We rent welding sets to heat-exchanger shops and repair them in our own workshops. We need an automatic TIG head, placed by hand, that welds tube ends into upright tubesheets with filler wire.

1. We need 150 heads a year.
2. It welds tubes of 19 to 76 mm outside diameter, flush with the sheet, and seats on sheets with different tube patterns.
3. It runs several turns in succession without unwinding. One turn takes from 12 seconds to 2 minutes.
4. The torch's path is concentric with the tube to 0.1 mm.
5. The arc gap corrects itself during the weld on sheets up to 2 mm out of true either way.
6. It carries 300 A at 60 % duty. Our power source strikes the arc with 8 kV pulses, which must not reach the operator or the control wiring.
7. It feeds 1.0 mm stainless wire at up to 1,500 mm/min from 1 kg spools, size D100 to EN ISO 544 (bore 16.5 mm, width 45 mm).
8. It connects to our 8 m umbilical, a 47 mm corrugated conduit. This holds a 10 mm water-cooled power cable, 6 mm water and argon hoses, a 4 mm air hose and a 10 mm control cable. Supplies are water at up to 5 bar, air at 6 bar, and 24 V and 5 V DC.
9. It takes our expanding tube plugs. Each fits an 11.5 mm spigot and expands when its cone, tapped M6, is pulled 6 mm with 800 N.
10. With a full spool and without the umbilical it weighs at most 14 kg. It hangs from our 15 kg spring balancers.
11. It reaches at most 600 mm back from the sheet. Over the first 150 mm it stays within 130 mm of the tube's axis.
12. Eight commands and a stop are within the operator's reach. A broken stop wire must also stop the arc and all drives.
13. Electrode, cup and wire are changed at the workplace. All other wearing parts are changed in our workshops with common hand tools.

## Design

## What the weld asks of the head

One turn in 12 s is 5 rpm. A sheet 2 mm out of true makes the torch move at up to 2 × 2π × 5 = 63 mm/min, so gap control can be slow but must have no play. The spool weighs 1 kg and the tube axis is level, so the orbit drive must hold an offset weight. Everything that carries arc current also carries the 8 kV striking pulse. Insulation therefore shapes the head more than load does.

## What turns and what stands still

| Question | Chosen | Rejected, and why |
|---|---|---|
| Supplies to the torch | Rotary coupling | Hoses that wind up: they must be unwound between runs |
| Wire spool | On the rotor | On the body: the wire wraps round the centre once a turn |
| Gap motion | Only the torch slides, pushed from the body through a hollow spindle | Rotor sliding in its seals: about 5 × π × 40 × 0.3 = 190 N of seal drag. Motor on the rotor: six more collector tracks at 4.5 mm pitch, 27 mm longer |
| Plug clamp | Air cylinder | Hand lever: at 60 N by hand, 800 × 6 / 60 = 80 mm of travel for every tube |

A fixed mandrel runs through the middle and carries the plug. Around it lie the push tube, the spindle and the coupling. Three legs end in pins that touch the sheet 206.5 mm ahead of the body. Each pin sits on a 25 mm swinging link, and the leg ring turns, so the pins can be moved toward the gaps between neighbouring tubes.

## Reaching both tube sizes

The electrode tip is 88 mm from the tilt pivot. The torch has 32 mm of radial travel, 0 to 30° of tilt and 20 mm of gap travel. With a 1.5 mm gap:

- **19 mm tube:** at 25° tilt, the cup's edge lies 9.5 + 8 sin 25° − 6.25 cos 25° = 7.2 mm from the axis. The mandrel's nose has a radius of 5.75 mm, which leaves 1.5 mm for the plug's sleeve and air. The gap slide has 6.8 mm left forward.
- **76 mm tube:** at 10° tilt, the radial slide has 1.7 mm left outward and the gap slide 6.3 mm left rearward. Tilt is limited to about 11° here.

## Current, water and gas through a turning joint

The brass spindle runs in a 6808 bearing in front and a 6807 behind, 89.5 mm apart. Allowing 5 kg of rotor 80 mm ahead, the front bearing carries about 93 N of weight. At rated torque the wheel adds up to 238 / cos 20° × 70 / 89.5 = 198 N.

A silvered brass distributor feeds the spindle through ring grooves between five O-rings, squeezed 11 %. A contact band rated at 400 A passes the welding current. Leakage past the outer water seals leaves through two tell-tale tubes in the body's floor. Four collector rings serve the wire motor and its tachometer.

Live metal is held in phenolic laminate: bearing seat, coupling shell, wheel hub and faceplate. The rule is 8 mm of air or 12.5 mm along a surface, or solid laminate between. The faceplate screws are live, so they sit under plugs.

## The four powered motions

| Motion | Needed | Available |
|---|---|---|
| Orbit | 5 kg × 9.81 × 0.04 m = 2 N·m offset, plus about 3.8 N·m seal drag (0.3 N/mm assumed) | 2.5 N·m × 80/20 = 10, rated 9.5 N·m; 24/4 = 6 rpm |
| Gap | 61 N spring, plus 20 N allowed for hoses | 150 N, using 150 × 1.6 = 240 of the motor's 450 N·mm; 170 × 1.5 = 255 mm/min |
| Wire | 20 N × 0.3 × 15 / 22 mm = 4 N spool brake on a nearly empty spool, plus liner drag | 40 N grip; 30 × π × 20 = 1,885 mm/min |
| Plug clamp | 800 N over 6 mm | 950 N over 8 mm |

**Orbit.** At 9.5 N·m the teeth carry 9.5 / 0.04 = 238 N. On an 8 mm face at module 1 that is about 93 N/mm² at the root of the steel pinion. The wheel is bonded and dowelled to a laminate hub, and no metal passes through the hub. The seals' 3.8 N·m exceeds the 2 N·m offset, so there is no brake; holding without power is to be tested.

**Gap.** An M10 × 1.5 screw moves a yoke on two rods. The yoke pushes the glass-epoxy tube, a link and a carriage on a 12 mm rail. The thread's lead angle is 3°, so it locks itself. A coil spring pushes the carriage rearward with 27 to 61 N and takes up the play in the whole chain. A knob on the screw's end allows setting by hand.

**Wire.** The idler presses with 120 N. A 40° groove raises this to 120 / sin 20° = 351 N on its flanks, which grips with about 42 N at a friction of 0.12. The motor can give 0.6 / 0.01 = 60 N, so the wire slips before the motor stalls.

**Clamp.** The 56 mm piston less its rod gives 2,413 mm² × 0.6 = 1,448 N. The return spring takes 310 N at the end of the stroke. The rated 950 N leaves about 190 N for friction. With no plug fitted, the piston rests on the rear cone and loads each of its four M3 screws with 362 N, or 72 N/mm².

## Keeping the torch cool and isolated

The torch body is copper, silver-soldered into a brass jacket with a 2.5 mm deep water chamber between them. A laminate insulator separates it from the slides, and a PTFE gasket keeps the cup's heat off the clamp. The flexible power lead is 120 mm long, so it stays slack at the far stops of both slides and the tilt.

## Materials and processes for 150 a year

Milling, turning and laser cutting need no moulds. Cast housings would still need every seat, bore and thread machined.

| Pieces | Material | Process, and what it asks |
|---|---|---|
| Housings, bulkhead, leg ring, grip halves | Aluminium 6061 | Milled; each housing's room and outside in one set-up |
| Cap, cone, piston | Aluminium 6061 | Turned |
| Spindle, distributor | Brass C360, plated | Turned; bore and running faces in one chucking, galleries drilled and plugged |
| Bearing seat, coupling shell, hub, faceplate | Phenolic laminate | Turned |
| Push tube | Glass-epoxy | Wound tube, ground outside and honed inside, with 0.03 mm of play at each face |
| Wheel, pinion | Steel C45 | Hobbed; pinion teeth hardened |
| Legs, pins, draw rod | Stainless 303 | Turned from bar |
| Mandrel | Stainless 304 | Thick-walled ground tube, ends turned |
| Torch body; jacket | Copper; brass | Turned, silver-soldered |
| Spool guard | Aluminium 5052 | Laser-cut, rolled, welded, painted |
| Springs | Spring steel | Coiled |

Motors, bearings, rail, contact band, seals, brushes, switches, torch consumables, most fittings and the gland are bought.

## Umbilical, keys and stop

The conduit enters the grip's foot, where a squeezed rubber insert grips each hose and cable. A terminal board shares out the control cable. Eight keys use one resistor-ladder line. The red stop key has its own line, which must stay high to hold the cabinet's stop relay. The key, a broken core or a loose plug therefore cuts the current and all three motor amplifiers. The same relay shuts in the plug clamp's air, through a valve in the cabinet that closes without current, as venting would free the plug. A hand valve beside it lets the air out when a broken wire keeps the relay from being reset.

## Building it and opening it again

1. Fit the leg ring, bearing seat, spindle and wheel to the front housing.
2. Add the orbit motor, then the coupling with the bulkhead, the collector and the brushes.
3. Add the gap drive and terminal board.
4. Build up the faceplate with slides, torch, feeder and spool.
5. Close the rear housing, with grip and cylinder, by three M5 × 90 screws. The bulkhead centres both halves.
6. Fit the mandrel from the front, then the piston, cone, legs and gland.

The brushes are reached once the gland is slackened, so that the hoses can slide, and the knob, the clamp's piston and rod, the mandrel and the rear housing are off. New water seals also need the collector's leads unsoldered in the lead box, and the push tube, collector and coupling drawn out, which is a long strip-down. That is the price of pushing the torch through the spindle.

## Check against the brief

The changes that rows 6, 9 and 12 ask for are not in the model below, and must be before release.

| Need | Verdict |
|---|---|
| 1. 150 a year | Processes suit it; not costed |
| 2. Tubes 19 to 76 mm, different patterns | Travel covers both sizes; the plug's room at 19 mm is to be tested. With 76 mm tubes on a 95 mm triangular pitch, two legs stand at best 19.8 mm from a neighbour's centre. Links of 17.5 mm would end at 19.8 + 17.5 = 37.3 mm, still on that tube's edge, where its weld runs. The 25 mm links clear the 38 mm edge, at 19.8 + 25 = 44.8 mm, and 93 + 25 + 4.2 = 122 mm stays inside row 11's 130 mm. Turned inward they reach 93 − 25 − 4.2 = 64 mm from the axis. The wire motor's cover sweeps 49 + 18.5 = 67.5 mm, so it ends 3 mm behind them. On a 76 mm tube the trailing gas hose comes out to about 62 mm; its room is to be tested. An upright torch at the outer stop would strike links turned inward, but no tube up to 76 mm needs that setting |
| 3. Endless turns, 12 s to 2 min | Met at the fast end (10 s); steady running at 0.5 rpm to be tested |
| 4. 0.1 mm concentric | To be tested: 0.06 mm of total play at the spindle's front becomes 0.03 × 357.5 / 177.5 = 0.06 mm at the nose. A push tube of phenolic laminate would need 0.135 mm to swell, and so miss with 0.0675 × 357.5 / 177.5 = 0.14 mm; glass-epoxy swells less. Clock each nose at final test. The 0.04 mm left must take the bearings' play and the mandrel's bending; this, the tube's free running and its wear are to be tested. Only 10 N across the nose bends the mandrel by at least 10 × 180³ / (3 × 193,000 × 2,906) = 0.035 mm, so the side load from balance and umbilical must be worked out first, and the umbilical hung separately if it is more |
| 5. Gap follows 2 mm | Met for travel (about 3 mm left at 30° tilt, the worst) and speed; control to be tested |
| 6. 300 A, 8 kV | 250 A with the 2.4 mm electrode fitted; 300 A needs the 3.2 mm set, which fits the same body and is to come with each head, but isn't in the model yet. Heating and insulation to be tested. Not shown for the control wiring: the wire nozzle's rod stands 18.1 − 2.5 − 9.5 = 6.1 mm from the live jacket, short of the 8 mm rule, and the filler wire joins it to the steel roller on the wire motor's shaft. An insulating roller hub and motor flange must be worked out. Missed for the operator: the torch and its front fittings are bare and live, so hands must stay off them during a strike. Silicone boots that hold off 8 kV must cover them up to the cup, and the back cap's must pull off by hand for a new electrode. Their room beside the mandrel, the insulator (1.5 mm from the jacket), the spool guard (4 mm) and leg links turned inward is to be worked out. On a 76 mm tube these links come within about 7.5 mm of the live clamp screw, short of the 8 mm rule, so the boots must cover this screw too |
| 7. Wire and spool | Met for spool and speed, 1,885 mm/min; liner drag to be tested |
| 8. Umbilical | Met: the gland takes the 47 mm conduit, the insert the 10, 10, 6, 6 and 4 mm lines, and the hose tails are rated 10 bar against 6; leak test to be done |
| 9. Plugs | Met for pull and stroke, 950 N and 8 mm. The fit is open: the rod's M6 end lies 197.5 − 184 = 13.5 mm inside the nose's 8.1 mm bore, so the cone needs a shank that reaches it. The buyer must be asked for the plugs' drawing, and the rod's length set to it |
| 10. 14 kg | Met, below 12 kg, which leaves the balancer 3 kg for the hanging umbilical, whose weight the buyer must give; balance on the single eye to be tested |
| 11. Room | Met: 510 mm to the gland; 122 mm radius with the links turned outward |
| 12. Commands and stop | Met for the keys, the arc and the three motors, with the cabinet's relay. Its valve shuts in the plug clamp's air, but a clamping stroke that has begun can still run out on the air left in the hose: 8 mm at 40 mm/s, or about 0.2 s. For the clamp the stop is therefore missed: it needs a shut-off valve at the head's air elbow, with a hand release of its own as the cabinet's hand valve can't vent past it, unless the buyer exempts it |
| 13. Service | Met for electrode, cup, wire and brushes; the water seals also need a soldering iron. The spindle bearings, collector rings and orbit wheel are bonded in, the gap drive's nut and bushes would need a press, and the wire feeder's idler hangs on pressed pins, one of them in a blind hole. These are therefore stocked built up with every part that they are bonded or pressed to, so that only screws, circlips and the solder joints in the lead box need undoing. The gap screw's bush alone sits in the rear housing; a bolt, nut and sleeve draw it out and the new one in |

One more risk: the plugs of the orbit and gap motors are alike, and so are those of the two limit switches. Swapping them puts no wrong voltage on a pin but crosses the functions, so jog each axis and press each switch before closing the body.

design.py (build123d, millimetres) builds the pieces and their assembly, and ends with product, the parts list, where each made piece names the folder of its shop programs. Part 1 of 5:

FILE: design.py
"""Orbital TIG head that welds tubes into a tubesheet.

Head coordinates: Z runs along the tube toward the sheet, from the body's front face; Y points to the eye bolt, X to the
keypad side. Rotor coordinates turn with the faceplate: Y points to the torch, X to the rail arm. Torch coordinates have
their origin in the tilt pivot and Z along the electrode. Grip coordinates are plumb: X level, Y up, Z across the grip.
"""

import functools
import math
from collections import namedtuple

from build123d import *


# ---------------------------------------------------------------- pose
HEIGHT = 420  # of the body's front face, on the axis, above the conduit's end
RAKE = 20  # of the grip; the head hangs with its grip plumb
ORBIT_AT, RING_AT, TILT_AT = -22, -5, 16

# ---------------------------------------------------------------- body
BODY_HALF, BODY_TOP, BODY_BOTTOM, BODY_R = 47, 49, -84, 16
SEAM, REAR, REAR_EDGE = -84, -168, 3
WALL, FRONT_WALL, REAR_WALL = 4, 12, 8
ROOM_HALF, ROOM_R = BODY_HALF - WALL, 32  # the wide corners carry the tie screws
FRONT_ROOM_TOP, FRONT_ROOM_BOTTOM = 42, -72
BULKHEAD_T, BULKHEAD_R = 6, 12  # it lies half in each housing and centres them
BULKHEAD_FRONT, BULKHEAD_BACK, REAR_INSIDE = SEAM + BULKHEAD_T / 2, SEAM - BULKHEAD_T / 2, REAR + REAR_WALL
TIES, TIE_SEAT = [(36.5, 38.5), (-36.5, 38.5), (-36.5, -73.5)], REAR + 5.5
BULKHEAD_SCREWS = [(14, -76), (-14, -76)]
DRAIN_D, DRAIN_HOLES, WEEP_Z = 3, [(6, -52), (0, -70)], -157  # x and z of the tell-tale tubes in the floor; the lowest corner's weep hole
EYE_Z, EYE_PAD, EYE_TURN = -37, 6, -18
EYE_HIGH, EYE_OUTER, EYE_WIRE = 44, 40, 7
HOOK_L, HOOK_WIRE, HOOK_FOOT, HOOK_HEAD, CLEVIS_D, CLEVIS_L, BUFFER_L = 70, 6, 13, 7, 24, 40, 27
HANDLE_Z, HANDLE_D, HANDLE_L = -45, 23, 48

# ---------------------------------------------------------------- leg ring and legs
RING_BACK, RING_FRONT, RING_R, RING_FLANK_R, LOBE_R = 2, 15, 78, 89, 102
LOBE_ROOT, LEG_SPREAD, LEG_CIRCLE = 122, 102, 93  # degrees from the middle leg; radius
LEG_ANGLES, LEG_TURNS, LINK_ANGLES = (0, LEG_SPREAD, -LEG_SPREAD), (0, -20, 70), (138, 240, -11)
LEG_D, LEG_END, LEG_TIP, LEG_FLATS = 9.525, 167, 183.5, (32, 42)  # 3/8 inch bar
LINK_T, LINK_REACH, PIN_D, PIN_L = 5, 25, 5, 34.5  # the links reach past the edge of a neighbouring 76 mm tube
RING_SCREW_Z = (RING_BACK + RING_FRONT) / 2  # the thumb screw's head passes the body's front face
LEG_FOOT = 6  # the legs stand in sockets, which take a knock off their screws
COLLAR_D, LIP_D, LIP_T, SEAT_D, SEAT_ROOM = 90, 98, 3, 58, 53  # the insulating seat on which the ring turns
SEAT_SCREW_CIRCLE = 41.5

# ---------------------------------------------------------------- spindle and rotary coupling
# The spindle and all metal on it are live. For the striker's 8 kV they keep 8 of air, or 12.5 along a surface, from the body and the 24 V wiring.
SPINDLE_D, SPINDLE_BORE, SPINDLE_END = 40, 20, -100  # for a bearing 6808
JOURNAL_D, HUB_SEAT_D, SHIM_T = SPINDLE_D + 0.02, SPINDLE_D - 0.02, 0.3
LAND_D = SPINDLE_D - 0.07  # before plating; the front bearing passes the seals' plated lands without scoring them
TAIL_D, TAIL_SHOULDER, LAND_END = 35, 38.4, -81.5  # for a bearing 6807; the seals pass the tail without touching it, and climb a cone of 15 degrees
BORE_RELIEF, GUIDED_FROM = 20.5, -25  # only the spindle's front guides the push tube and the mandrel
FLANGE_D, FLANGE_BACK, FLANGE_FRONT = 74, 5, 17.5
BEARING_D, REAR_BEARING_D, BEARING_W, FRONT_BEARING, REAR_BEARING = 52, 47, 7, -3, -92.5
SEAT_BORE, REAR_SEAT_BORE = BEARING_D + 0.02, REAR_BEARING_D + 0.02  # H7; the outer rings are bonded against their shoulders
Clip = namedtuple("Clip", "groove thick slot wide lug gap")
HUB_CLIP, TAIL_CLIP, TUBE_CLIP = Clip(37.5, 1.75, 1.85, 4.4, 6, 5.6), Clip(33, 1.5, 1.6, 3.9, 5.6, 5), Clip(19, 1.2, 1.3, 2.6, 4, 3.6)  # DIN 471: 40, 35 and 20
GALLERY_D, GALLERY_CIRCLE, GALLERY_MEET, CROSS_Z, PORT_CIRCLE, PLUG_L = 6, 14.5, -53, 9.5, 29, 3
TAIL_GALLERY_D, TAIL_GALLERY_CIRCLE, CROSS_D, CROSS_SINK = 4, 13.6, 3.5, 4.5
GAS, WATER, RETURN, SHIELD, LEADS = 19, 51, 83, 115, 265  # where the galleries lie on the rotor
GAS_Z, BAND_Z, CATCH_Z, WATER_Z, RETURN_Z, REAR_CATCH_Z = -38.5, -48.2, -52.6, -60.5, -72, -83.6  # what passes a water seal is caught and led out
SEAL_ZS, SEAL_GROOVE, SEAL_SLOT = (-33.8, -43.2, -55.8, -65.2, -78.8), 43.5, 2.65  # O-rings 39.5 x 2, greased, squeezed 11 %
BAND_D, BAND_W = 42.4, 5
DISTRIBUTOR_D, DISTRIBUTOR_FRONT, DISTRIBUTOR_BACK, DISTRIBUTOR_FLAT, PORTS_AT = 57, -31, -81.6, 27.5, -72
SHELL_D, SHELL_FRONT, SHELL_BACK, SHELL_FLANGE_D, SHELL_FLAT, SHELL_ROOM, PORT_SLOT = 62, -28.8, -102, 82, -21, 54, (16, -33, -79.5)
COLLECTOR_FRONT, COLLAR_Z, COLLAR_END, COLLECTOR_COLLAR, COLLECTOR_END, SLEEVE_D, COLLECTOR_D = -94.8, -97.5, -101.5, 44, -125.3, 36, 40
TRACK_ZS, TRACK_W, TARGET_Z = (-105, -109.5, -114, -118.5), 3.5, -123  # two tracks for the wire motor, two for its tachometer
BRUSH_FACE, BRUSH_BACK, BRUSH_END, BRUSH_HALF, BRUSH, BRUSH_SPRING = -21, -35, -126, 20, 3, 7
BRUSH_SCREWS, COVER_SCREWS = [(-30.5, 17), (-30.5, -17)], [(-5.6, -107), (-5.6, -116.5)]
SENSOR_D, SENSOR_L, SENSOR_SCREW_X, TARGET_L = 3, 14, -24.5, 4  # the orbit's home sensor
SHELF_SCREWS, SHELL_SCREW = [(8, 36), (-8, 36)], (36, -5)

# ---------------------------------------------------------------- orbit drive
MODULE, WHEEL_TEETH, PINION_TEETH, BACKLASH = 1, 80, 20, 0.08
WHEEL_BACK, WHEEL_FRONT, HUB_BACK, HUB_D, HUB_FLANGE_D, WHEEL_DOWEL_CIRCLE = -23, -15, -28, 58, 75, 33.5
HUB_NECK, HUB_NOSE, HUB_RECESS = (52, -5.5), 45, (52, -25.5)  # the live circlip lies sunk in the recess
KEY_AT, KEY_Z, KEY_W, KEY_H, KEY_L, KEY_FLOOR, KEY_TOP_PLAY = 190, -14.5, 12, 6, 16, 16.1, 1.7  # DIN 6885-3 B, for a shaft of 40; the keyway's round corners stay clear of it
MOTOR_AT, MOTOR_FACE, MOUNT_T, MOUNT_CLEAR = -114, -36, 5, 73  # the mount keeps outside this circle round the live distributor
MOUNT_SCREWS, MOUNT_DOWELS = [(3.5, -56.5), (-10, -66.5), (-38, -27)], [(-3.25, -61.5), (-38, -35.5)]
CENTRES = MODULE * (WHEEL_TEETH + PINION_TEETH) / 2
PINION_BACK, PINION_HUB, PINION_L = -31, 7, 16.5
Gearmotor = namedtuple("Gearmotor", "d gear can sensor shaft flat reach boss boss_h circle thread deep")
ORBIT_MOTOR = Gearmotor(36, 39.5, 57, 14, 8, 7, 20, 22, 2.5, 14, 3, 7)
ARC_MOTOR = Gearmotor(22, 21.7, 32, 10, 4, 3.5, 12, 12, 2, 8.5, 2.5, 5)
FEED_MOTOR = Gearmotor(28, 40, 38, 12, 6, 5.5, 16, 14, 2, 11, 3, 6.5)

# ---------------------------------------------------------------- arc length drive
ARC_RANGE = (-1, 19)
SCREW_X, SCREW_Y, ROD_SPAN = 31.5, -56, 33
RODS = [(SCREW_X, SCREW_Y + ROD_SPAN / 2), (SCREW_X, SCREW_Y - ROD_SPAN / 2)]
KNOB_D, KNOB_NECK, KNOB_NECK_D, KNOB_L = 17, 7, 13, 35
SCREW_D, SCREW_LEAD, SCREW_SET_Z, SCREW_END, ROD_D = 10, 1.5, -90.5, -190, 7.938
YOKE_BACK, YOKE_T, YOKE_R, GUIDE_L, BUSH_L, NUT_D = -157, 12, 19.5, 36, 12, 14
YOKE_BEARING, EAR, EAR_T = -154, (23, 17.5), 3
TUBE_D, TUBE_RUNNING, TUBE_BORE, TUBE_END = 20, 19.97, 15.905, 46  # glass-epoxy swells little: 0.03 of play in the spindle, 0.03 on the mandrel
LINK_BACK, LINK_FRONT, LINK_BOSS, PUSH_ROD, PUSH_NOSE = 32, 42, 16, (30, -4), 5
LINK_GAP = 1.5  # between the push link's flat and the guard's floor
Coil = namedtuple("Coil", "wire outer turns free")
ARC_COIL = Coil(1.3, 12, 14, 62)  # 27 to 61 N toward the rear: it holds every play of this drive shut one way
STAY_BACK, STAY_Z, STAY_FRONT, STAY_IN, STAY_SCREWS = 79, 87, 92, 37.3, [(-15.8, 82.3), (-15.8, 88.7)]  # the spring's seat on the rail arm
SHEET, SHELF_Y, SHELF_X, SHELF_END, SHELF_TOP = 1.9, 22, (-28, 31), -159, 41
SWITCH_FREE, SWITCH_PRESS, SWITCH_PITCH, SWITCH_T, SWITCH_SET = 5.9, 0.7, 6.5, 5.8, 0.8
SWITCH_ZS = (YOKE_BACK + YOKE_T + ARC_RANGE[1] - SWITCH_PRESS + SWITCH_FREE, YOKE_BACK + YOKE_T - EAR_T + ARC_RANGE[0] + SWITCH_PRESS - SWITCH_FREE)
BOARD_AT, BOARD_SIZE, BOARD_HOLES, STANDOFF, BOARD_T = (-4.5, -133), (44, 52), (36, 44), (4.2, 5), 1.6
SOCKETS = {"control": (-2, 21, 10), "keypad": (-10, 13, 5), "orbit": (-9, 6, 6), "feed": (-11, -1, 4), "home": (-12, -14, 3),  # x, y, pins in a row
           "arc": (10, -14, 6), "front limit": (15, -6, 2), "rear limit": (15, 14, 2)}  # on the terminal board
PLUG_H = 8  # of a mated JST PH plug

# ---------------------------------------------------------------- mandrel and its clamp cylinder
CAP_D, CAP_BACK, CONE_FOOT, CONE_END, CONE_D, CONE_TIP_D = 74, -205, -209, -228, 53, 24
CYLINDER_D, CYLINDER_FLOOR, PISTON_T, CLAMP_STROKE = 56, -178, 10, 8
CAP_SPIGOT, CAP_SCREWS, CONE_SCREW_CIRCLE, AIR_PORT, SPRING_FLOOR = 24, (61, 22), 32, (0, -24.5), -223
PISTON_PIN = (0, 17)  # it keeps the draw rod from turning while a centring plug is changed
PISTON_COIL = Coil(3, 24, 5.5, 46)  # 180 N as fitted, 310 N at the end of the stroke
MANDREL_D, MANDREL_STEP, NOSE_D, NOSE_END, MANDREL_BORE = 15.875, 164, 11.5, 197.5, 8.1  # 5/8 inch tube
MANDREL_BACK, MANDREL_RELIEF, DRAW_ROD_END, NOSE_SLOT = -172, 15.4, 184, 3.5

# ---------------------------------------------------------------- grip (grip coordinates)
GRIP_X, GRIP_W, GRIP_HALF, GRIP_EDGE, GRIP_END = -177, 54, 22, 12, -246.5
ROOT_TOP, ROOT_BOTTOM, KNEE_R, CROTCH_R = -38.5, -83, 42, 20  # the root in head coordinates
SCOOP_D, SCOOP_DEEP, SCOOP_ZS = 15.875, 3.2, (-190, -250)  # room for the fingers beside the knob, in head coordinates
CHANNEL_W, CHANNEL_DEEP, ROOT_WALL, BUNDLE_Y, BUNDLE_D, BUNDLE_BEND = 34, 13, 7, -60, 28, 45
GRIP_SCREW_X, GRIP_SCREW_YS, COLLAR_SCREWS = 17.5, (-53, -67), (22, 7)
GRIP_DOWELS = [(GRIP_X - 22, -170), (GRIP_X + 22, -220)]
PAD_Y, PAD_SIZE, PAD_T, KEY_T = -189.5, (34, 91), 0.2, 0.5
KEY_SIZE, KEY_COLUMN, KEY_TOP, KEY_ROW, STOP_KEY = 11, 6.8, -165, 14.7, -222
KEYS = [(GRIP_X + side * KEY_COLUMN, KEY_TOP - row * KEY_ROW) for row in range(4) for side in (1, -1)] + [(GRIP_X, STOP_KEY)]
KEYPAD_Y, KEYPAD_SIZE, KEYPAD_HOLES, BAY_DEEP, BUTTON_H, KEYPAD_SOCKET = -191.5, (31, 81), (23, 73), 19.5, 5.15, (0, 33)  # for buttons 5 high
GRIP_COLLAR_D, GRIP_COLLAR_L, GRIP_COLLAR_FLOOR, COLLAR_SEAT, GLAND_RING_L, GLAND_THREAD = 62, 30.5, 21, 15.5, 7, 56
BLEND_H, BLEND_R = 4.5, 3.969  # the grip's section runs out into the collar
GLAND_L, GLAND_STOP, CONDUIT_D, CONDUIT_ROOT, CONDUIT_PITCH = 37, 19, 47, 42.5, 8.5
INSERT_D, INSERT_T, INSERT_SQUEEZE, INSERT_GRIP, INSERT_SLIT = 36, 12, 1, 0.6, 0.4  # its holes are smaller than what they hold
BUNDLE = {"power": (6.5, 5, 10), "water": (8, -4.5, 6), "argon": (2.5, -10, 6), "air": (-2.5, 9, 4), "control": (-5.5, -1, 10)}  # across, up, diameter

# ---------------------------------------------------------------- faceplate (rotor coordinates)
PLATE_D, PLATE_BACK, PLATE_FRONT = 154, 16, 27
PLATE_SCREW_CIRCLE, PLATE_SCREW_ANGLES, PLATE_SCREW_SEAT = 30, (142, 210, 300, 352), 21.5  # they are live: sunk, under plugs
SHIELD_PORT, SHIELD_TRANSFER, SHIELD_Z = 70.5, 31, 21
SHIELD_JET = 0.5  # it leaves the trailing hose a twentieth of the argon
ARM_IN, ARM_OUT, ARM_END, ARM_FOOT, ARM_SCREWS = 46, 52, 159, 35, [(57.5, -29), (57.5, -20), (57.5, 18)]
RAIL_BACK, RAIL_HOLES, RAIL_H, CARRIAGE_L, CARRIAGE_HOLES = 82, (89, 114, 139), 13, 34.8, (20, 15)  # miniature rail 12
PIVOT_Y, PIVOT_Z = 49, 113
RAIL_END = PIVOT_Z + CARRIAGE_L / 2 + ARC_RANGE[1]
STOP_L, CARRIAGE_SEAL, SEAL_SCREWS = 8.6, 3, [(39, 9.8), (39, -9.8)]
POST_IN, POST_OUT, POST_W, POST_BOTTOM, POST_TOP = 24, ARM_IN - RAIL_H, 30, -14, 44
DOVETAIL_FLOOR, DOVETAIL_HALF, DOVETAIL_ANGLE = 27, 12.5, 60
SLIDER_IN, SLIDER_W, SLIDER_BOTTOM, SLIDER_TOP, RADIUS_SCREW_X, RADIUS_SEAT = 19, 26, 6, 59, 23.4, 57
RADIUS_RANGE, NUT_PIN_Y, NUT_PIN_D = (-26, 6), 18, 5  # at the outer stop the torch and its lead still pass inside the legs, but an upright torch strikes links turned inward
INSULATOR_IN, INSULATOR_R, INSULATOR_BOTTOM, INSULATOR_SCREWS = 11, 14, 22, [(28, PIVOT_Z - 8), (28, PIVOT_Z + 8)]
TILT_RANGE, TILT_SCREW_X, TRUNNION_D, TRUNNION_GROOVE, TILT_PIN_R, TILT_PIN_D = (0, 30), 14.3, 10, 7, 8.5, 2.5
INSULATOR_FLOOR, SLIDE_LOCK = 17, (27, PIVOT_Z + 4.6)  # blind holes keep the live torch from its slider

# ---------------------------------------------------------------- torch (torch coordinates)
JACKET_D, CORE_D, JACKET_BACK, JACKET_FRONT, NECK_END = 19, 14, -8, 40, -16
CLAMP_D, CLAMP_BORE, CLAMP_LOBE, CLAMP_FRONT, TORCH_FRONT, CUP_END = 23, 15, 3, 56, 57, 80
ELECTRODE_D, ELECTRODE_TIP = 2.4, 88  # good to 250 A; collet, collet body and electrode of 3.2 fit the same body for 300 A
TORCH_NOSE_D, TORCH_NOSE = 11, 50.5
TORCH_GAS_Z, TORCH_WATER_Z, TORCH_WATER_AT, ELBOW_Z, ELBOW_Y, ELBOW_BACK = 36.5, 24, 135, 28.5, 16, 24.5
ELBOW_FRONT, ELBOW_SLOPE = 32, 35  # the elbow's nose slopes, and passes inside the leg links
WATER_CHAMBER = (9, 8, 32.5)  # floor, from, to
BLEED_AT, BLEED_Z = 35, 25  # a screw closes the water chamber's bleed hole
CLAMP_SCREW_AT, CUP_D, CLIP_Z, CLIP_AT, LONG_FITTING = 80, 18, 64, 115, 25
POWER_D, NIPPLE_L, SPINDLE_NIPPLE, UNION_L, UNION_DEEP, FERRULE_L = 8, 7, 16.5, 8, 5.5, 11  # the torch's lead; a ferrule's length counts from its seat
COLLET_BACK, CORE_COLLAR, CAP_SEAL = 19, (17, 1.5), (7, 4.7, -15, -13)  # the back cap's seal: plug, groove, from, to
CAP_SEAL_BORE, CAP_SEAL_FLOOR = CAP_SEAL[0] + 0.1, NECK_END + 5.5  # its seat in the torch body
CAP_SEAL_LEAD, CAP_SEAL_LEAD_ANGLE, CAP_SEAL_LEAD_RS = 1, 20, (0.2, 0.5)  # lead-in to ISO 3601-2 for an O-ring 4.5 x 1.5, rounded at the mouth and at the bore
GUIDE_X, GUIDE_Y, GUIDE_D, GUIDE_Z, SWIVEL_TOP, SWIVEL_L, NOZZLE_Y = 18, 2, 5, 75, -7, 12.5, -13.5
NOZZLE_RISE, NOZZLE_TURN, NOZZLE_D, NOZZLE_BACK = 29, 50, 4, -18

# ---------------------------------------------------------------- spool and wire feeder (rotor coordinates)
SPOOL_D, SPOOL_W, SPOOL_BORE, SPOOL_CORE, COIL_D = 100, 45, 16.5, 44, 80  # spool D100, EN ISO 544: up to 102 across, and down to 43 wide
FELT_T, WAVE_H = 1, 3.5
SPOOL_PIN_L = FELT_T + SPOOL_W + WAVE_H
SPOOL_Y, SPOOL_Z, SPOOL_AT, TAB_AT = 3, 88, 15, 135
GUARD_T, GUARD_R, GUARD_BEND, GUARD_IN, GUARD_OUT = 2.66, 52, 4, -13.5, -62
GUARD_SCREWS = [(x, SPOOL_Y + side * y) for x, y in ((-53, 26), (-35, 35)) for side in (1, -1)]  # clear of the live flange
GUARD_WINDOW, GUARD_OUTLET = (-37, 62, 20), (-43.5, 46, 9)  # x, z, diameter
BOX_X, BOX_Z, BOX_H, BOX_SCREWS = (-50, -28), (58, 99), 11, [(-46.5, 62), (-31.5, 95)]
BOX_WALL, GROMMET_ZS, GROMMET_D, LEAD_D = 2, (73.5, 82), 5, 3.2
FEED_X, FEED_Y, FEED_HALF, FEED_BASE, FEED_TOP = 12, -47.5, 19, 31, 62
FEED_SCREWS, FEED_FLANGE_SCREWS = [(-13, -61), (36, -36)], [(-15, 15), (15, 15), (15, -15)]
FEED_FACE, COVER_BACK, COVER_END, COVER_D, COVER_BORE = 65, 73, 164, 37, 33  # the cover turns behind the leg links
ROLLER_D, WIRE_Z, WIRE_D, IDLER_D = 20, 51, 1, 16
VEE, VEE_ANGLE = 1.45, 40  # the roller's groove: wire of 0.8 stands 0.1 out of it, of 1.0 0.5, and is driven with 40 N
LINER_D, LINER_THREAD, GUIDE_NOSE, FUNNEL_D = 4.6, 5, 6, 2.8  # liner and inlet tube are screwed into M5; the guides end so near the nip
WIRE_Y, IDLER_Y = FEED_Y - ROLLER_D / 2, FEED_Y - (ROLLER_D + IDLER_D) / 2
LEVER_PIVOT, LEVER_Z, LEVER_T, TENSION, LEVER_SPRING = -1, (43, 57), 8, (25.5, 46.5), 7
LEVER_COIL, LEVER_LIFT = Coil(1, 6.5, 2.5, 8.5), 2.8  # the spring presses the idler on the wire with 120 N
LEVER_TAB = (46, 76)  # its far corner in x and z: a finger hooks behind it
LEVER_FLOOR = IDLER_Y + LEVER_T / 2 + 0.3  # the lever's tail stops on it


# ================================================================ frames
LEFT, RIGHT, DOWN, UP, BACK, FRONT = (-1, 0, 0), (1, 0, 0), (0, -1, 0), (0, 1, 0), (0, 0, -1), (0, 0, 1)


def polar(radius, angle, *z):
    return (radius * math.cos(math.radians(angle)), radius * math.sin(math.radians(angle)), *z)


def circle_of(radius, count, first=45, centre=(0, 0)):
    return [(centre[0] + x, centre[1] + y) for x, y in (polar(radius, first + k * 360 / count) for k in range(count))]


def grid(size, centre=(0, 0)):
    return [(centre[0] + i * size[0] / 2, centre[1] + j * size[1] / 2) for i in (-1, 1) for j in (-1, 1)]


def level(points, z):
    return [(x, y, z) for x, y in points]


def at(point, z_dir=FRONT, x_dir=None):
    return Location(Plane(origin=point, x_dir=x_dir, z_dir=z_dir))


def raked(y, z):
    """A place on the head's middle plane, in grip coordinates."""
    along, up = polar(1, RAKE), polar(1, RAKE + 90)
    return (z * along[0] + y * up[0], z * along[1] + y * up[1])


GRIP = at((0, 0, HEIGHT), DOWN, RIGHT)
HEAD = GRIP * at((0, 0, 0), polar(1, RAKE, 0), BACK)
ROTOR, RING, PORTS = HEAD * Rot(0, 0, ORBIT_AT), HEAD * Rot(0, 0, RING_AT), HEAD * Rot(0, 0, PORTS_AT)
TORCH = ROTOR * Pos(0, PIVOT_Y, PIVOT_Z) * Rot(TILT_AT, 0, 0)
SPOOL = ROTOR * at((GUARD_IN - GUARD_T, SPOOL_Y, SPOOL_Z), LEFT, FRONT)
FEEDER = ROTOR * Pos(FEED_X, FEED_Y, 0)
MOTOR_XY = polar(CENTRES, MOTOR_AT)
PINION_AT = MOTOR_AT + 180 + 180 / PINION_TEETH - (ORBIT_AT + KEY_AT - MOTOR_AT) * WHEEL_TEETH / PINION_TEETH + 36  # in mesh
ORBIT_DRIVE, ARC_DRIVE = HEAD * Pos(*MOTOR_XY), HEAD * Pos(SCREW_X, SCREW_Y)
GLAND = GRIP * at((GRIP_X, GRIP_END, 0), UP, RIGHT)
SWIVEL = TORCH * at((GUIDE_X, SWIVEL_TOP, GUIDE_Z), UP, (-math.sin(math.radians(NOZZLE_TURN)), 0, math.cos(math.radians(NOZZLE_TURN))))
NOZZLE = SWIVEL * Pos(0, 0, NOZZLE_Y - SWIVEL_TOP) * Rot(0, 90 - NOZZLE_RISE, 0)
EYE = HEAD * at((0, BODY_TOP + EYE_PAD, EYE_Z), UP, FRONT) * Rot(0, 0, EYE_TURN)
HOOK = Pos((EYE * Pos(0, 0, EYE_HIGH - EYE_OUTER / 2)).position) * Rot(0, 0, EYE_TURN - 90) * Pos(0, 0, EYE_OUTER / 2 - EYE_WIRE - HOOK_WIRE / 2 - 0.3)
CLEVIS = HOOK * Pos(0, 0, HOOK_L - 2 * HOOK_WIRE)
ACROSS_X = Plane((0, 0, 0), UP, RIGHT)  # sketches in y and z
ACROSS_Y = Plane((0, 0, 0), FRONT, UP)  # sketches in z and x


# ================================================================ features
PITCH = {2: 0.4, 2.5: 0.45, 3: 0.5, 4: 0.7, 5: 0.8, 6: 1, 8: 1.25, 10: 1.5}
RELIEF = {0.5: 0.8, 0.7: 1.1, 0.8: 1.3, 1: 1.6, 1.25: 2, 1.5: 2.5, 2: 3.15}  # width of a thread's relief, by pitch
CLEAR = {2: 2.4, 2.5: 2.9, 3: 3.4, 4: 4.5, 5: 5.5, 6: 6.6, 8: 9}
FROM_ZERO = (Align.CENTER, Align.CENTER, Align.MIN)
Feature = namedtuple("Feature", "kind at way d depth pitch through")
table, tables = [], {}


def piece(make):
    """Builds a piece once, and keeps its table of holes, threads and turned sections with it."""

    @functools.cache
    @functools.wraps(make)
    def built(*sizes):
        table.clear()
        part = make(*sizes)
        tables[id(part)] = list(table)
        return part

    return built


def features(part):
    return tables[id(part)]


def outline(*corners):
    """A face through corners (x, y) or (x, y, r): r rounds the corner, a negative r chamfers it."""
    points, ends, edges = [Vector(c[0], c[1]) for c in corners], [], []
    for k, (b, corner) in enumerate(zip(points, corners)):
        r = corner[2] if len(corner) > 2 else 0
        u, v = (points[k - 1] - b).normalized(), (points[(k + 1) % len(points)] - b).normalized()
        half = math.radians(u.get_angle(v)) / 2
        back = r / math.tan(half) if r > 0 else -r
        ends.append((b + u * back, b + (u + v).normalized() * (r / math.sin(half) - r) if r > 0 else None, b + v * back))
    for (start, middle, end), following in zip(ends, ends[1:] + ends[:1]):
        if (start - end).length > 1e-6:
            edges.append(Edge.make_line(start, end) if middle is None else Edge.make_three_point_arc(start, middle, end))
        if (following[0] - end).length > 1e-6:
            edges.append(Edge.make_line(end, following[0]))
    face = Face(Wire(edges))
    return face if face.normal_at().Z > 0 else -face


def oblong(x0, x1, y0, y1, r=0):
    return outline((x0, y0, r), (x1, y0, r), (x1, y1, r), (x0, y1, r))


def disc(d, x=0, y=0):
    return Face(Wire.make_circle(d / 2, Plane(origin=(x, y, 0))))


def hexagon(across_flats):
    return outline(*circle_of(across_flats / math.sqrt(3), 6, 0))


def strap(a, ra, b, rb):
    """Two circles and what lies between their common tangents."""
    way, lean = math.degrees(math.atan2(b[1] - a[1], b[0] - a[0])), math.degrees(math.acos((ra - rb) / math.dist(a, b)))
    on = lambda centre, r, angle: Vector(centre) + Vector(polar(r, way + angle))
    return Face(Wire([Edge.make_three_point_arc(on(a, ra, lean), on(a, ra, 180), on(a, ra, -lean)), Edge.make_line(on(a, ra, -lean), on(b, rb, -lean)),
                      Edge.make_three_point_arc(on(b, rb, -lean), on(b, rb, 0), on(b, rb, lean)), Edge.make_line(on(b, rb, lean), on(a, ra, lean))]))


def corners_of(sketch, inside=True):
    """The sharp corners of a sketch that point into it, or those that point out."""
    face = sketch.faces()[0]
    filled = lambda v: sum(face.is_inside(Vector(v) + Vector(polar(0.2, a + 3))) for a in range(0, 360, 10))
    return [v for v in face.vertices() if (filled(v) > 19 if inside else filled(v) < 17)]


def raised(face, start, end, plane=Plane.XY, mode=Mode.ADD):
    extrude(plane.offset(start) * face, end - start, dir=plane.z_dir, mode=mode)


def pocket(face, start, end, plane=Plane.XY):
    raised(face, start, end, plane, Mode.SUBTRACT)


def turned(*corners):
    """Revolves a section about Z. Corners are (diameter, z), with a radius or a negative chamfer as for outline."""
    section = outline(*[(c[0] / 2, *c[1:]) for c in corners])
    table.append(Feature("section", section, FRONT, 0, 0, 0, False))
    revolve(Plane.XZ * section, Axis.Z)


def tube(outer, bore, start, end, edge=0.3):
    turned((bore, start, -edge * (bore > 0)), (outer, start, -edge), (outer, end, -edge), (bore, end, -edge * (bore > 0)))


def threaded(d, pitch, tip, root, male=True):
    table.append(Feature("male" if male else "female", Vector(0, 0, tip), Vector(0, 0, math.copysign(1, root - tip)), d, abs(root - tip), pitch, False))


def stud(d, shoulder, tip, pitch=None):
    """The corners of a male thread with its relief, from the shoulder to the tip."""
    pitch = pitch or PITCH[d]
    start, neck = shoulder + math.copysign(RELIEF[pitch], tip - shoulder), round(d - 1.35 * pitch, 1)
    threaded(d, pitch, tip, start)
    return [(neck, shoulder), (neck, start), (d, start), (d, tip, -0.65 * pitch)]


def groove(d, floor, start, end):
    return [(d, start), (floor, start), (floor, end), (d, end)]


def drilled(points, way, d, depth, through=False, kind="drill", pitch=0):
    """Holes that enter at the points and run along way."""
    for point in points:
        table.append(Feature(kind, Vector(point), Vector(way).normalized(), d, depth, pitch, through))
        with Locations(at(point, way)):  # under a blind thread or a reamed hole the pilot goes deeper
            Cylinder(d / 2, depth, align=FROM_ZERO, mode=Mode.SUBTRACT)
            if kind == "tap" and not through:
                Cylinder(round(d - pitch, 2) / 2, depth + 2 * pitch, align=FROM_ZERO, mode=Mode.SUBTRACT)
            if kind == "ream" and not through:
                Cylinder((d - 0.2) / 2, depth + 0.6, align=FROM_ZERO, mode=Mode.SUBTRACT)


def tapped(points, way, d, depth, through=False, pitch=None):
    drilled(points, way, d, depth, through, "tap", pitch or PITCH[d])


def reamed(points, way, d, depth, through=False):
    drilled(points, way, d, depth, through, "ream")


def counterbored(points, way, d, depth):
    drilled(points, way, d, depth, kind="flat")


def sunk(points, way, d):
    """Cones of 90 degrees in the mouths of holes."""
    for point in points:
        table.append(Feature("sink", Vector(point), Vector(way).normalized(), d, d / 2, 0, False))
        with Locations(at(point, way)):
            Cone(d / 2, 0, d / 2, align=FROM_ZERO, mode=Mode.SUBTRACT)


def countersunk(points, way, screw, depth):
    """Through holes for ISO 10642 screws."""
    drilled(points, way, CLEAR[screw], depth, True)
    sunk(points, way, 2.24 * screw)


def teeth(count):
    """The outline of an involute spur gear of 20 degrees, with a tooth on +x."""
    pitch = MODULE * count / 2
    base, tip, root = pitch * math.cos(math.radians(20)), pitch + MODULE, pitch - 1.25 * MODULE
    involute = lambda r: math.degrees(math.tan(math.acos(base / r)) - math.acos(base / r))
    half = lambda r: 90 / count - math.degrees(BACKLASH / 2 / pitch) + involute(pitch) - involute(max(r, base))
    foot, edges = max(root, base), []
    for k in range(count):
        on = lambda r, side, k=k: Vector(polar(r, k * 360 / count + side * half(r)))
        edges += [Edge.make_three_point_arc(on(foot, -1), on(pitch, -1), on(tip, -1)), Edge.make_line(on(tip, -1), on(tip, 1)),
                  Edge.make_three_point_arc(on(tip, 1), on(pitch, 1), on(foot, 1)), Edge.make_line(on(root, 1), on(root, -1, k + 1))]
        if root < foot:
            edges += [Edge.make_line(on(foot, 1), on(root, 1)), Edge.make_line(on(root, -1, k + 1), on(foot, -1, k + 1))]
    return Face(Wire(edges))


# ================================================================ body
def body_outline():
    return oblong(-BODY_HALF, BODY_HALF, BODY_BOTTOM, BODY_TOP, BODY_R)


def bulkhead_outline(play=0.0):
    inset = WALL + play
    return oblong(inset - BODY_HALF, BODY_HALF - inset, BODY_BOTTOM + inset, BODY_TOP - inset, BULKHEAD_R - play)


def room(bottom, top, screw_corner):
    return outline((-ROOM_HALF, bottom, ROOM_R), (ROOM_HALF, bottom, screw_corner), (ROOM_HALF, top, ROOM_R), (-ROOM_HALF, top, ROOM_R))


@piece
def make_front_housing():
    with BuildPart() as part:
        raised(body_outline(), SEAM, 0)
        chamfer(part.faces().sort_by(Axis.Z)[0].edges() + part.faces().sort_by(Axis.Z)[-1].edges(), 0.4)
        pocket(room(FRONT_ROOM_BOTTOM, FRONT_ROOM_TOP, 16), SEAM, -FRONT_WALL)
        pocket(bulkhead_outline(), SEAM, BULKHEAD_FRONT)
        drilled([(0, 0, 0)], BACK, SEAT_D, FRONT_WALL, True, "bore")
        drilled(level(circle_of(SEAT_SCREW_CIRCLE, 4), 0), BACK, CLEAR[4], FRONT_WALL, True)
        tapped(level(MOUNT_SCREWS, 0), BACK, 4, FRONT_WALL, True)
        reamed(level(MOUNT_DOWELS, 0), BACK, 3.98, FRONT_WALL, True)
        drilled([(x, BODY_BOTTOM, z) for x, z in DRAIN_HOLES], UP, DRAIN_D, FRONT_ROOM_BOTTOM - BODY_BOTTOM, True)
        tapped(level(TIES, BULKHEAD_FRONT), FRONT, 5, 11)
        tapped(level(BULKHEAD_SCREWS, BULKHEAD_FRONT), FRONT, 4, 10)
        tapped([(0, BODY_TOP, EYE_Z)], DOWN, 10, BODY_TOP - FRONT_ROOM_TOP, True)
        drilled([(BODY_HALF, 0, HANDLE_Z)], LEFT, 8.2, WALL, True)
    return part.part


@piece
def make_rear_housing():
    with BuildPart() as part:
        raised(body_outline(), REAR, SEAM)
        fillet(part.faces().sort_by(Axis.Z)[0].edges(), REAR_EDGE)
        chamfer(part.faces().sort_by(Axis.Z)[-1].edges(), 0.4)
        pocket(room(BODY_BOTTOM + WALL, BODY_TOP - WALL, BULKHEAD_R), REAR_INSIDE, SEAM)
        pocket(bulkhead_outline(), BULKHEAD_BACK, SEAM)
        pocket(strap((0, BUNDLE_Y), BUNDLE_D / 2, (0, BUNDLE_Y + 9), 10), REAR, REAR_INSIDE)  # the air tube bends in its top
        drilled([(0, 0, REAR)], FRONT, CAP_SPIGOT, REAR_WALL, True, "bore")
        reamed([(SCREW_X, SCREW_Y, REAR)], FRONT, 10, REAR_WALL, True)  # seat of the arc screw's bush
        drilled([(*AIR_PORT, REAR)], FRONT, 18, REAR_WALL, True)
        drilled(level(RODS + grid(CAP_SCREWS) + [(side * GRIP_SCREW_X, y) for side in (-1, 1) for y in GRIP_SCREW_YS], REAR), FRONT, CLEAR[4], REAR_WALL, True)
        middle = (REAR + BULKHEAD_BACK) / 2  # the tie holes are drilled from both ends
        drilled(level(TIES, REAR), FRONT, CLEAR[5], middle - REAR + 1)
        drilled(level(TIES, BULKHEAD_BACK), BACK, CLEAR[5], BULKHEAD_BACK - middle + 1)
        counterbored(level(TIES, REAR), FRONT, 9, TIE_SEAT - REAR)
        drilled([(0, BODY_BOTTOM, WEEP_Z)], UP, DRAIN_D, WALL, True)
    return part.part


@piece
def make_bulkhead():
    with BuildPart() as part:
        raised(bulkhead_outline(0.04), BULKHEAD_BACK, BULKHEAD_FRONT)
        with BuildSketch(Plane.XY.offset(BULKHEAD_BACK)):  # the opening for the coupling, the orbit motor and the hoses
            add([disc(SHELL_D + 0.04), disc(ORBIT_MOTOR.d + 2, *MOTOR_XY), strap((0, 0), 12, MOTOR_XY, 12), oblong(-12, 19, -70, -15, 6), oblong(-12, 26, -45, -10, 6)])
        extrude(amount=BULKHEAD_T, mode=Mode.SUBTRACT)
        drilled(level(TIES, BULKHEAD_BACK), FRONT, 5.3, BULKHEAD_T, True)
        drilled(level(BULKHEAD_SCREWS, BULKHEAD_BACK), FRONT, CLEAR[4], BULKHEAD_T, True)
        reamed([(SCREW_X, SCREW_Y, BULKHEAD_BACK)], FRONT, ARC_MOTOR.boss + 0.1, BULKHEAD_T, True)
        drilled(level(circle_of(ARC_MOTOR.circle, 4, centre=(SCREW_X, SCREW_Y)), BULKHEAD_BACK), FRONT, 2.7, BULKHEAD_T, True)
        tapped(level(RODS, BULKHEAD_BACK), FRONT, 4, BULKHEAD_T, True)
        tapped(level(BRUSH_SCREWS + SHELF_SCREWS + [SHELL_SCREW], BULKHEAD_BACK), FRONT, 3, BULKHEAD_T, True)
    return part.part


@piece
def make_side_handle():
    with BuildPart() as part:
        turned((0, HANDLE_L), (HANDLE_D, HANDLE_L, -2), (HANDLE_D, 0, -0.5), *stud(8, 0, -12.5), (0, -12.5))
    return part.part


@piece
def make_eye_pad():
    with BuildPart() as part:
        tube(25, 10.5, 0, EYE_PAD, 0.5)
    return part.part


# ================================================================ leg ring and legs
@piece
def make_bearing_seat():
    lip, shoulder = RING_FRONT - LIP_T, FRONT_BEARING - 2
    with BuildPart() as part:
        turned((SEAT_ROOM, -FRONT_WALL, -0.5), (SEAT_D - 0.04, -FRONT_WALL, -0.8), (SEAT_D - 0.04, 0), (COLLAR_D, 0, -0.5), (COLLAR_D, lip), (LIP_D, lip), (LIP_D, RING_FRONT, -0.5),
               (FLANGE_D + 2, RING_FRONT, -0.5), (FLANGE_D + 2, FRONT_BEARING + BEARING_W), (SEAT_BORE, FRONT_BEARING + BEARING_W, -0.5), (SEAT_BORE, FRONT_BEARING),
               (48.5, FRONT_BEARING), (48.5, shoulder), (SEAT_ROOM, shoulder))
        tapped(level(circle_of(SEAT_SCREW_CIRCLE, 4), 0), FRONT, 4, 9.5)
    return part.part


@piece
def make_leg_ring():
    with BuildPart() as part:
        with BuildSketch(Plane.XY.offset(RING_BACK)) as shield:
            with BuildLine():
                ThreePointArc(polar(RING_R, LOBE_ROOT), (-RING_R, 0), polar(RING_R, -LOBE_ROOT))
                for side in (-1, 1):
                    Line(polar(RING_R, side * LOBE_ROOT), polar(LOBE_R, side * (LEG_SPREAD + 2)))
                    ThreePointArc(polar(LOBE_R, side * (LEG_SPREAD + 2)), polar(RING_FLANK_R, side * LEG_SPREAD / 2), (LOBE_R - 1, 0))
            make_face()
            fillet([v for v in shield.vertices() if Vector(v).length > LEG_CIRCLE], 7)
            fillet(corners_of(shield.sketch_local), 10)
        extrude(amount=RING_FRONT - RING_BACK)
        raised(disc(LIP_D), 0.1, RING_BACK)  # it bears on the housing
        pocket(disc(LIP_D + 1), RING_FRONT - LIP_T - 0.1, RING_FRONT)
        pocket(disc(COLLAR_D + 0.2), 0, RING_FRONT)
        for a in LEG_ANGLES:
            pocket(disc(LEG_D + 0.035, *polar(LEG_CIRCLE, a)), LEG_FOOT, RING_FRONT)
        countersunk([polar(LEG_CIRCLE, a, RING_BACK) for a in LEG_ANGLES], FRONT, 4, LEG_FOOT - RING_BACK)
        drilled([polar(82, -LEG_SPREAD - 5, RING_FRONT), polar(80, -LEG_SPREAD + 15, RING_FRONT)], BACK, CLEAR[4], RING_FRONT - RING_BACK, True)  # for the gas cover
        counterbored([polar(82, -LEG_SPREAD - 5, RING_FRONT)], BACK, 8, 4.5)
        drilled([(-RING_R, 0, RING_SCREW_Z)], RIGHT, CLEAR[4], 20)
        tapped([(20 - RING_R, 0, RING_SCREW_Z)], RIGHT, 4, RING_R - 20 - COLLAR_D / 2, True)
    return part.part


@piece
def make_leg():
    with BuildPart() as part:
        turned((0, LEG_TIP), *stud(6, LEG_END, LEG_TIP)[::-1], (LEG_D, LEG_END, -0.3), (LEG_D, LEG_FOOT, -0.3), (0, LEG_FOOT))
        tapped([(0, 0, LEG_FOOT)], FRONT, 4, 9.5)
        for side in (-1, 1):  # flats for an 8 mm spanner
            pocket(oblong(side * 4, side * LEG_D, -LEG_D, LEG_D), *LEG_FLATS)
    return part.part


@piece
def make_leg_link():
    with BuildPart() as part:
        raised(strap((0, 0), 5.5, (LINK_REACH, 0), 4.2), 0, LINK_T)
        drilled([(0, 0, LINK_T)], BACK, 6.1, LINK_T, True)
        tapped([(LINK_REACH, 0, LINK_T)], BACK, 4, LINK_T, True)
    return part.part


@piece
def make_leg_pin():
    with BuildPart() as part:
        turned((0, PIN_L), (0.8, PIN_L), (PIN_D, PIN_L - 11), (PIN_D, 0), *stud(4, 0, -LINK_T), (0, -LINK_T))
    return part.part


# ================================================================ spindle, rotary coupling and collector
@piece
def make_spindle():  # nickel under silver, for the seals and the contact band
    shoulder, port_deep, tail = FRONT_BEARING + BEARING_W, FLANGE_FRONT - CROSS_Z, TAIL_D - 0.02
    tail_clip, tail_shoulder = REAR_BEARING - SHIM_T, REAR_BEARING + BEARING_W
    with BuildPart() as part:
        turned((SPINDLE_BORE, GUIDED_FROM + 0.1), (BORE_RELIEF, GUIDED_FROM), (BORE_RELIEF, SPINDLE_END, -0.5), (tail, SPINDLE_END, -0.5),
               *groove(tail, TAIL_CLIP.groove, tail_clip - TAIL_CLIP.slot, tail_clip), (tail, tail_shoulder), (TAIL_SHOULDER, tail_shoulder), (TAIL_SHOULDER, LAND_END - 3), (LAND_D, LAND_END),
               (LAND_D, DISTRIBUTOR_FRONT + 1), (HUB_SEAT_D, HUB_BACK - 1),
               *groove(HUB_SEAT_D, HUB_CLIP.groove, HUB_RECESS[1] - HUB_CLIP.slot, HUB_RECESS[1]), (HUB_SEAT_D, FRONT_BEARING - 0.5), (JOURNAL_D, FRONT_BEARING),
               (JOURNAL_D, shoulder), (43.5, shoulder), (43.5, FLANGE_BACK), (FLANGE_D - 0.05, FLANGE_BACK, -0.5), (FLANGE_D - 0.05, FLANGE_FRONT, -0.5), (SPINDLE_BORE, FLANGE_FRONT, -0.5))
        for angle, groove_z in ((GAS, GAS_Z), (SHIELD, GAS_Z), (WATER, WATER_Z), (RETURN, RETURN_Z)):
            mouth, inward = polar(SPINDLE_D / 2, angle, groove_z), polar(-1, angle, 0)
            drilled([polar(GALLERY_CIRCLE, angle, FLANGE_FRONT)], BACK, GALLERY_D, FLANGE_FRONT - max(groove_z - 2, GALLERY_MEET))
            drilled([mouth], inward, CROSS_D, SPINDLE_D / 2 - GALLERY_CIRCLE)
            sunk([mouth], inward, CROSS_SINK)  # the seals slide over it as the coupling goes on
            drilled([polar(FLANGE_D / 2, angle, CROSS_Z)], inward, GALLERY_D, FLANGE_D / 2 - GALLERY_CIRCLE)
        drilled([polar(GALLERY_CIRCLE, LEADS, FLANGE_FRONT)], BACK, GALLERY_D, FLANGE_FRONT - GALLERY_MEET)
        drilled([polar(TAIL_GALLERY_CIRCLE, a, SPINDLE_END) for a in (WATER, RETURN, LEADS)], FRONT, TAIL_GALLERY_D, GALLERY_MEET - SPINDLE_END + 0.2)  # they meet those from the front
        with Locations(*[at(polar(GALLERY_CIRCLE, a, GALLERY_MEET), BACK) for a in (WATER, RETURN, LEADS)]):  # the wider drill's point leads into the narrower hole
            Cone(GALLERY_D / 2, 0, GALLERY_D / 2 * math.tan(math.radians(20)), align=FROM_ZERO, mode=Mode.SUBTRACT)
        tapped([polar(PORT_CIRCLE, a, FLANGE_FRONT) for a in (GAS, WATER)], BACK, 5, port_deep - 2)
        tapped([polar(PORT_CIRCLE, RETURN, FLANGE_FRONT)], BACK, 8, port_deep - 2, pitch=1)
        drilled([polar(SHIELD_TRANSFER, SHIELD, FLANGE_FRONT)], BACK, 3, port_deep)
        counterbored([polar(SHIELD_TRANSFER, SHIELD, FLANGE_FRONT)], BACK, 7.2, 1.15)  # O-ring 4 x 1.5
        tapped([polar(PLATE_SCREW_CIRCLE, a, FLANGE_FRONT) for a in PLATE_SCREW_ANGLES], BACK, 4, FLANGE_FRONT - FLANGE_BACK, True)
        pocket(strap(polar(GALLERY_CIRCLE, LEADS), 3.25, polar(26, LEADS), 3.25), CROSS_Z, FLANGE_FRONT)  # the leads' way out
        pocket(oblong(0.015 - KEY_W / 2, KEY_W / 2 - 0.015, KEY_Z - KEY_L / 2 - 2, KEY_Z + KEY_L / 2 + 2, 2.05), KEY_FLOOR, SPINDLE_D, radial(KEY_AT))  # P9
    return part.part


def radial(angle):
    """The plane that faces outward at that angle, with the axis as its y."""
    return Plane((0, 0, 0), polar(1, angle + 90, 0), polar(1, angle, 0))


@piece
def make_gallery_plug():
    with BuildPart() as part:
        tube(GALLERY_D - 0.06, 0, 0, PLUG_L)
    return part.part


@piece
def make_tail_plug():
    with BuildPart() as part:
        tube(TAIL_GALLERY_D - 0.06, 0, 0, PLUG_L)
    return part.part

@piece
def make_coupling_shell():  # its lip and its deep flange screen the live distributor and the live bearing
    bore, shoulder, (wide, slot_front, slot_back) = DISTRIBUTOR_D + 0.06, REAR_BEARING + BEARING_W, PORT_SLOT
    with BuildPart() as part:
        turned((SHELL_ROOM, SHELL_BACK, -0.5), (SHELL_FLANGE_D, SHELL_BACK, -0.3), (SHELL_FLANGE_D, BULKHEAD_BACK), (SHELL_D, BULKHEAD_BACK), (SHELL_D, SHELL_FRONT, -0.8),
               (bore, SHELL_FRONT, -0.5), (bore, DISTRIBUTOR_BACK), (44.5, DISTRIBUTOR_BACK), (44.5, shoulder), (REAR_SEAT_BORE, shoulder), (REAR_SEAT_BORE, REAR_BEARING, -0.5), (SHELL_ROOM, REAR_BEARING))
        with BuildSketch(Plane.XY.offset(SHELL_BACK)) as relief:  # room for the orbit motor and the hoses
            add(oblong(-SHELL_FLANGE_D, SHELL_FLANGE_D, -SHELL_FLANGE_D, SHELL_FLAT))
            Circle(SHELL_D / 2, mode=Mode.SUBTRACT)
            fillet([v for v in relief.vertices() if Vector(v).length < SHELL_D], 3.5)
        extrude(amount=BULKHEAD_BACK - SHELL_BACK, mode=Mode.SUBTRACT)
        pocket(oblong(-wide / 2, wide / 2, slot_back, slot_front, 3.5), 20, SHELL_D, radial(PORTS_AT))
        drilled(level(BRUSH_SCREWS + SHELF_SCREWS + [SHELL_SCREW], SHELL_BACK), FRONT, CLEAR[3], BULKHEAD_BACK - SHELL_BACK, True)
        drilled([(0, -SHELL_D / 2, REAR_CATCH_Z)], UP, DRAIN_D, 9, True)
        drilled([(0, -SHELL_D / 2, COLLAR_Z)], UP, 3, (SHELL_D - SHELL_ROOM) / 2 + 0.2, True)  # for the key of the collector's screw
    return part.part


@piece
def make_distributor():  # silvered; the band's groove is packed with contact grease
    bore = SPINDLE_D + 0.1
    channels = [(z, SEAL_SLOT, SEAL_GROOVE) for z in SEAL_ZS] + [(GAS_Z, 4.15, 44), (WATER_Z, 4.15, 44), (RETURN_Z, 8, 44), (BAND_Z, BAND_W + 0.2, BAND_D), (CATCH_Z, 1.6, 45)]
    with BuildPart() as part:
        turned((bore, DISTRIBUTOR_FRONT, -0.5), (DISTRIBUTOR_D, DISTRIBUTOR_FRONT, -0.5), (DISTRIBUTOR_D, DISTRIBUTOR_BACK, -0.8), (bore, DISTRIBUTOR_BACK, -0.5),
               *[corner for z, wide, d in sorted(channels) for corner in groove(bore, d, z - wide / 2, z + wide / 2)])
        pocket(oblong(DISTRIBUTOR_FLAT, DISTRIBUTOR_D, -20, 20), DISTRIBUTOR_BACK, DISTRIBUTOR_FRONT)
        tapped([(DISTRIBUTOR_FLAT, 0, z) for z in (GAS_Z, WATER_Z)], LEFT, 5, 5.7, True)
        tapped([(DISTRIBUTOR_FLAT, 0, RETURN_Z)], LEFT, 8, 5.9, True, 1)
        drilled([(DISTRIBUTOR_FLAT, 0, CATCH_Z)], LEFT, 1.5, 5.2, True)
        counterbored([(DISTRIBUTOR_FLAT, 0, CATCH_Z)], LEFT, DRAIN_D, 3.5)  # the tell-tale tube is bonded in
    return part.part


@piece
def make_collector_sleeve():  # it caps the spindle's end; the leads are soldered to the rings, led out at its front and potted in epoxy
    socket, bore, seat, target = TAIL_D + 0.04, TUBE_D + 1, TRACK_ZS[0] + TRACK_W / 2, 180 - ORBIT_AT
    with BuildPart() as part:
        turned((socket, COLLECTOR_FRONT, -0.3), (COLLECTOR_COLLAR, COLLECTOR_FRONT, -0.3), (COLLECTOR_COLLAR, COLLAR_END), (COLLECTOR_D, COLLAR_END), (COLLECTOR_D, seat), (SLEEVE_D, seat),
               (SLEEVE_D, COLLECTOR_END, -0.3), (bore, COLLECTOR_END, -0.3), (bore, SPINDLE_END), (socket, SPINDLE_END))
        drilled([polar(TAIL_GALLERY_CIRCLE, LEADS, SPINDLE_END)], BACK, TAIL_GALLERY_D, SPINDLE_END - TRACK_ZS[-1] + 1.5)
        drilled([polar(SLEEVE_D / 2, LEADS, z) for z in TRACK_ZS], polar(-1, LEADS, 0), 2, SLEEVE_D / 2 - TAIL_GALLERY_CIRCLE)
        tapped([polar(COLLECTOR_COLLAR / 2, -90 - ORBIT_AT, COLLAR_Z)], polar(-1, -90 - ORBIT_AT, 0), 3, (COLLECTOR_COLLAR - TAIL_D) / 2 + 0.1, True)
        drilled([polar(SLEEVE_D / 2, target, TARGET_Z)], polar(-1, target, 0), SENSOR_D, TARGET_L - (COLLECTOR_D - SLEEVE_D) / 2)
    return part.part


@piece
def make_sensor_target():
    with BuildPart() as part:
        tube(SENSOR_D - 0.06, 0, 0, TARGET_L, 0.2)
    return part.part


@piece
def make_collector_ring():
    with BuildPart() as part:
        turned((SLEEVE_D + 0.06, -TRACK_W / 2), (COLLECTOR_D, -TRACK_W / 2, -0.2), (COLLECTOR_D, TRACK_W / 2, -0.2), (SLEEVE_D + 0.06, TRACK_W / 2, -0.2))
    return part.part


@piece
def make_brush_block():
    with BuildPart() as part:
        raised(oblong(BRUSH_BACK, BRUSH_FACE, -BRUSH_HALF, BRUSH_HALF), BRUSH_END, SHELL_BACK)
        reamed([(BRUSH_BACK, 0, z) for z in (*TRACK_ZS, TARGET_Z)], RIGHT, BRUSH + 0.1, BRUSH_FACE - BRUSH_BACK, True)  # the last holds the home sensor
        for z in TRACK_ZS:
            pocket(oblong(0, BRUSH_HALF, z - 0.9, z + 0.9), BRUSH_BACK, BRUSH_BACK + 1.6, ACROSS_X)  # the brush's lead
        drilled([(SENSOR_SCREW_X, BRUSH_HALF, TARGET_Z)], DOWN, CLEAR[3], BRUSH_HALF - 9)
        tapped([(SENSOR_SCREW_X, 9, TARGET_Z)], DOWN, 3, 8.3, True)
        tapped([(BRUSH_BACK, y, z) for y, z in COVER_SCREWS], RIGHT, 2.5, 7)
        drilled(level(BRUSH_SCREWS, BRUSH_END), FRONT, CLEAR[3], SHELL_BACK - BRUSH_END, True)
    return part.part


@piece
def make_brush_cover():
    with BuildPart() as part:
        raised(oblong(-9, 9, TRACK_ZS[-1] - 2.5, TRACK_ZS[0] + 2.5, 1), BRUSH_BACK - 2, BRUSH_BACK, ACROSS_X)
        drilled([(BRUSH_BACK - 2, y, z) for y, z in COVER_SCREWS], RIGHT, CLEAR[2.5], 2, True)
    return part.part


# ================================================================ orbit drive
@piece
def make_wheel_hub():  # no metal passes through it; the wheel is bonded on, and driven by two dowels in blind holes
    bore, (neck, neck_end), (recess, floor) = SPINDLE_D + 0.02, HUB_NECK, HUB_RECESS
    with BuildPart() as part:
        turned((bore, floor, -0.3), (recess, floor), (recess, HUB_BACK), (HUB_FLANGE_D, HUB_BACK, -0.3), (HUB_FLANGE_D, WHEEL_BACK), (HUB_D - 0.05, WHEEL_BACK), (HUB_D - 0.05, WHEEL_FRONT, -0.5),
               (neck, WHEEL_FRONT), (neck, neck_end, -0.3), (HUB_NOSE, neck_end), (HUB_NOSE, FRONT_BEARING, -0.3), (bore, FRONT_BEARING, -0.3))
        pocket(oblong(0, KEY_FLOOR + KEY_H + KEY_TOP_PLAY, -KEY_W / 2, KEY_W / 2, 2.05), floor, FRONT_BEARING)
        counterbored(level(circle_of(WHEEL_DOWEL_CIRCLE, 2, 90), WHEEL_BACK), BACK, 4, 3)
    return part.part


@piece
def make_wheel():
    with BuildPart() as part:
        tube(MODULE * (WHEEL_TEETH + 2), HUB_D, WHEEL_BACK, WHEEL_FRONT)
        raised(teeth(WHEEL_TEETH), WHEEL_BACK, WHEEL_FRONT, mode=Mode.INTERSECT)
        reamed(level(circle_of(WHEEL_DOWEL_CIRCLE, 2, 90), WHEEL_FRONT), BACK, 3.98, WHEEL_FRONT - WHEEL_BACK, True)
    return part.part


@piece
def make_pinion():
    tip, bore = MODULE * (PINION_TEETH + 2), ORBIT_MOTOR.shaft
    with BuildPart() as part:
        turned((bore, 0, -0.3), (16, 0, -0.3), (16, PINION_HUB), (tip, PINION_HUB), (tip, PINION_L, -0.3), (bore, PINION_L, -0.3))
        raised(teeth(PINION_TEETH), 0, PINION_L, mode=Mode.INTERSECT)
        tapped([(8, 0, PINION_HUB / 2)], LEFT, 4, 4.8, True)
    return part.part
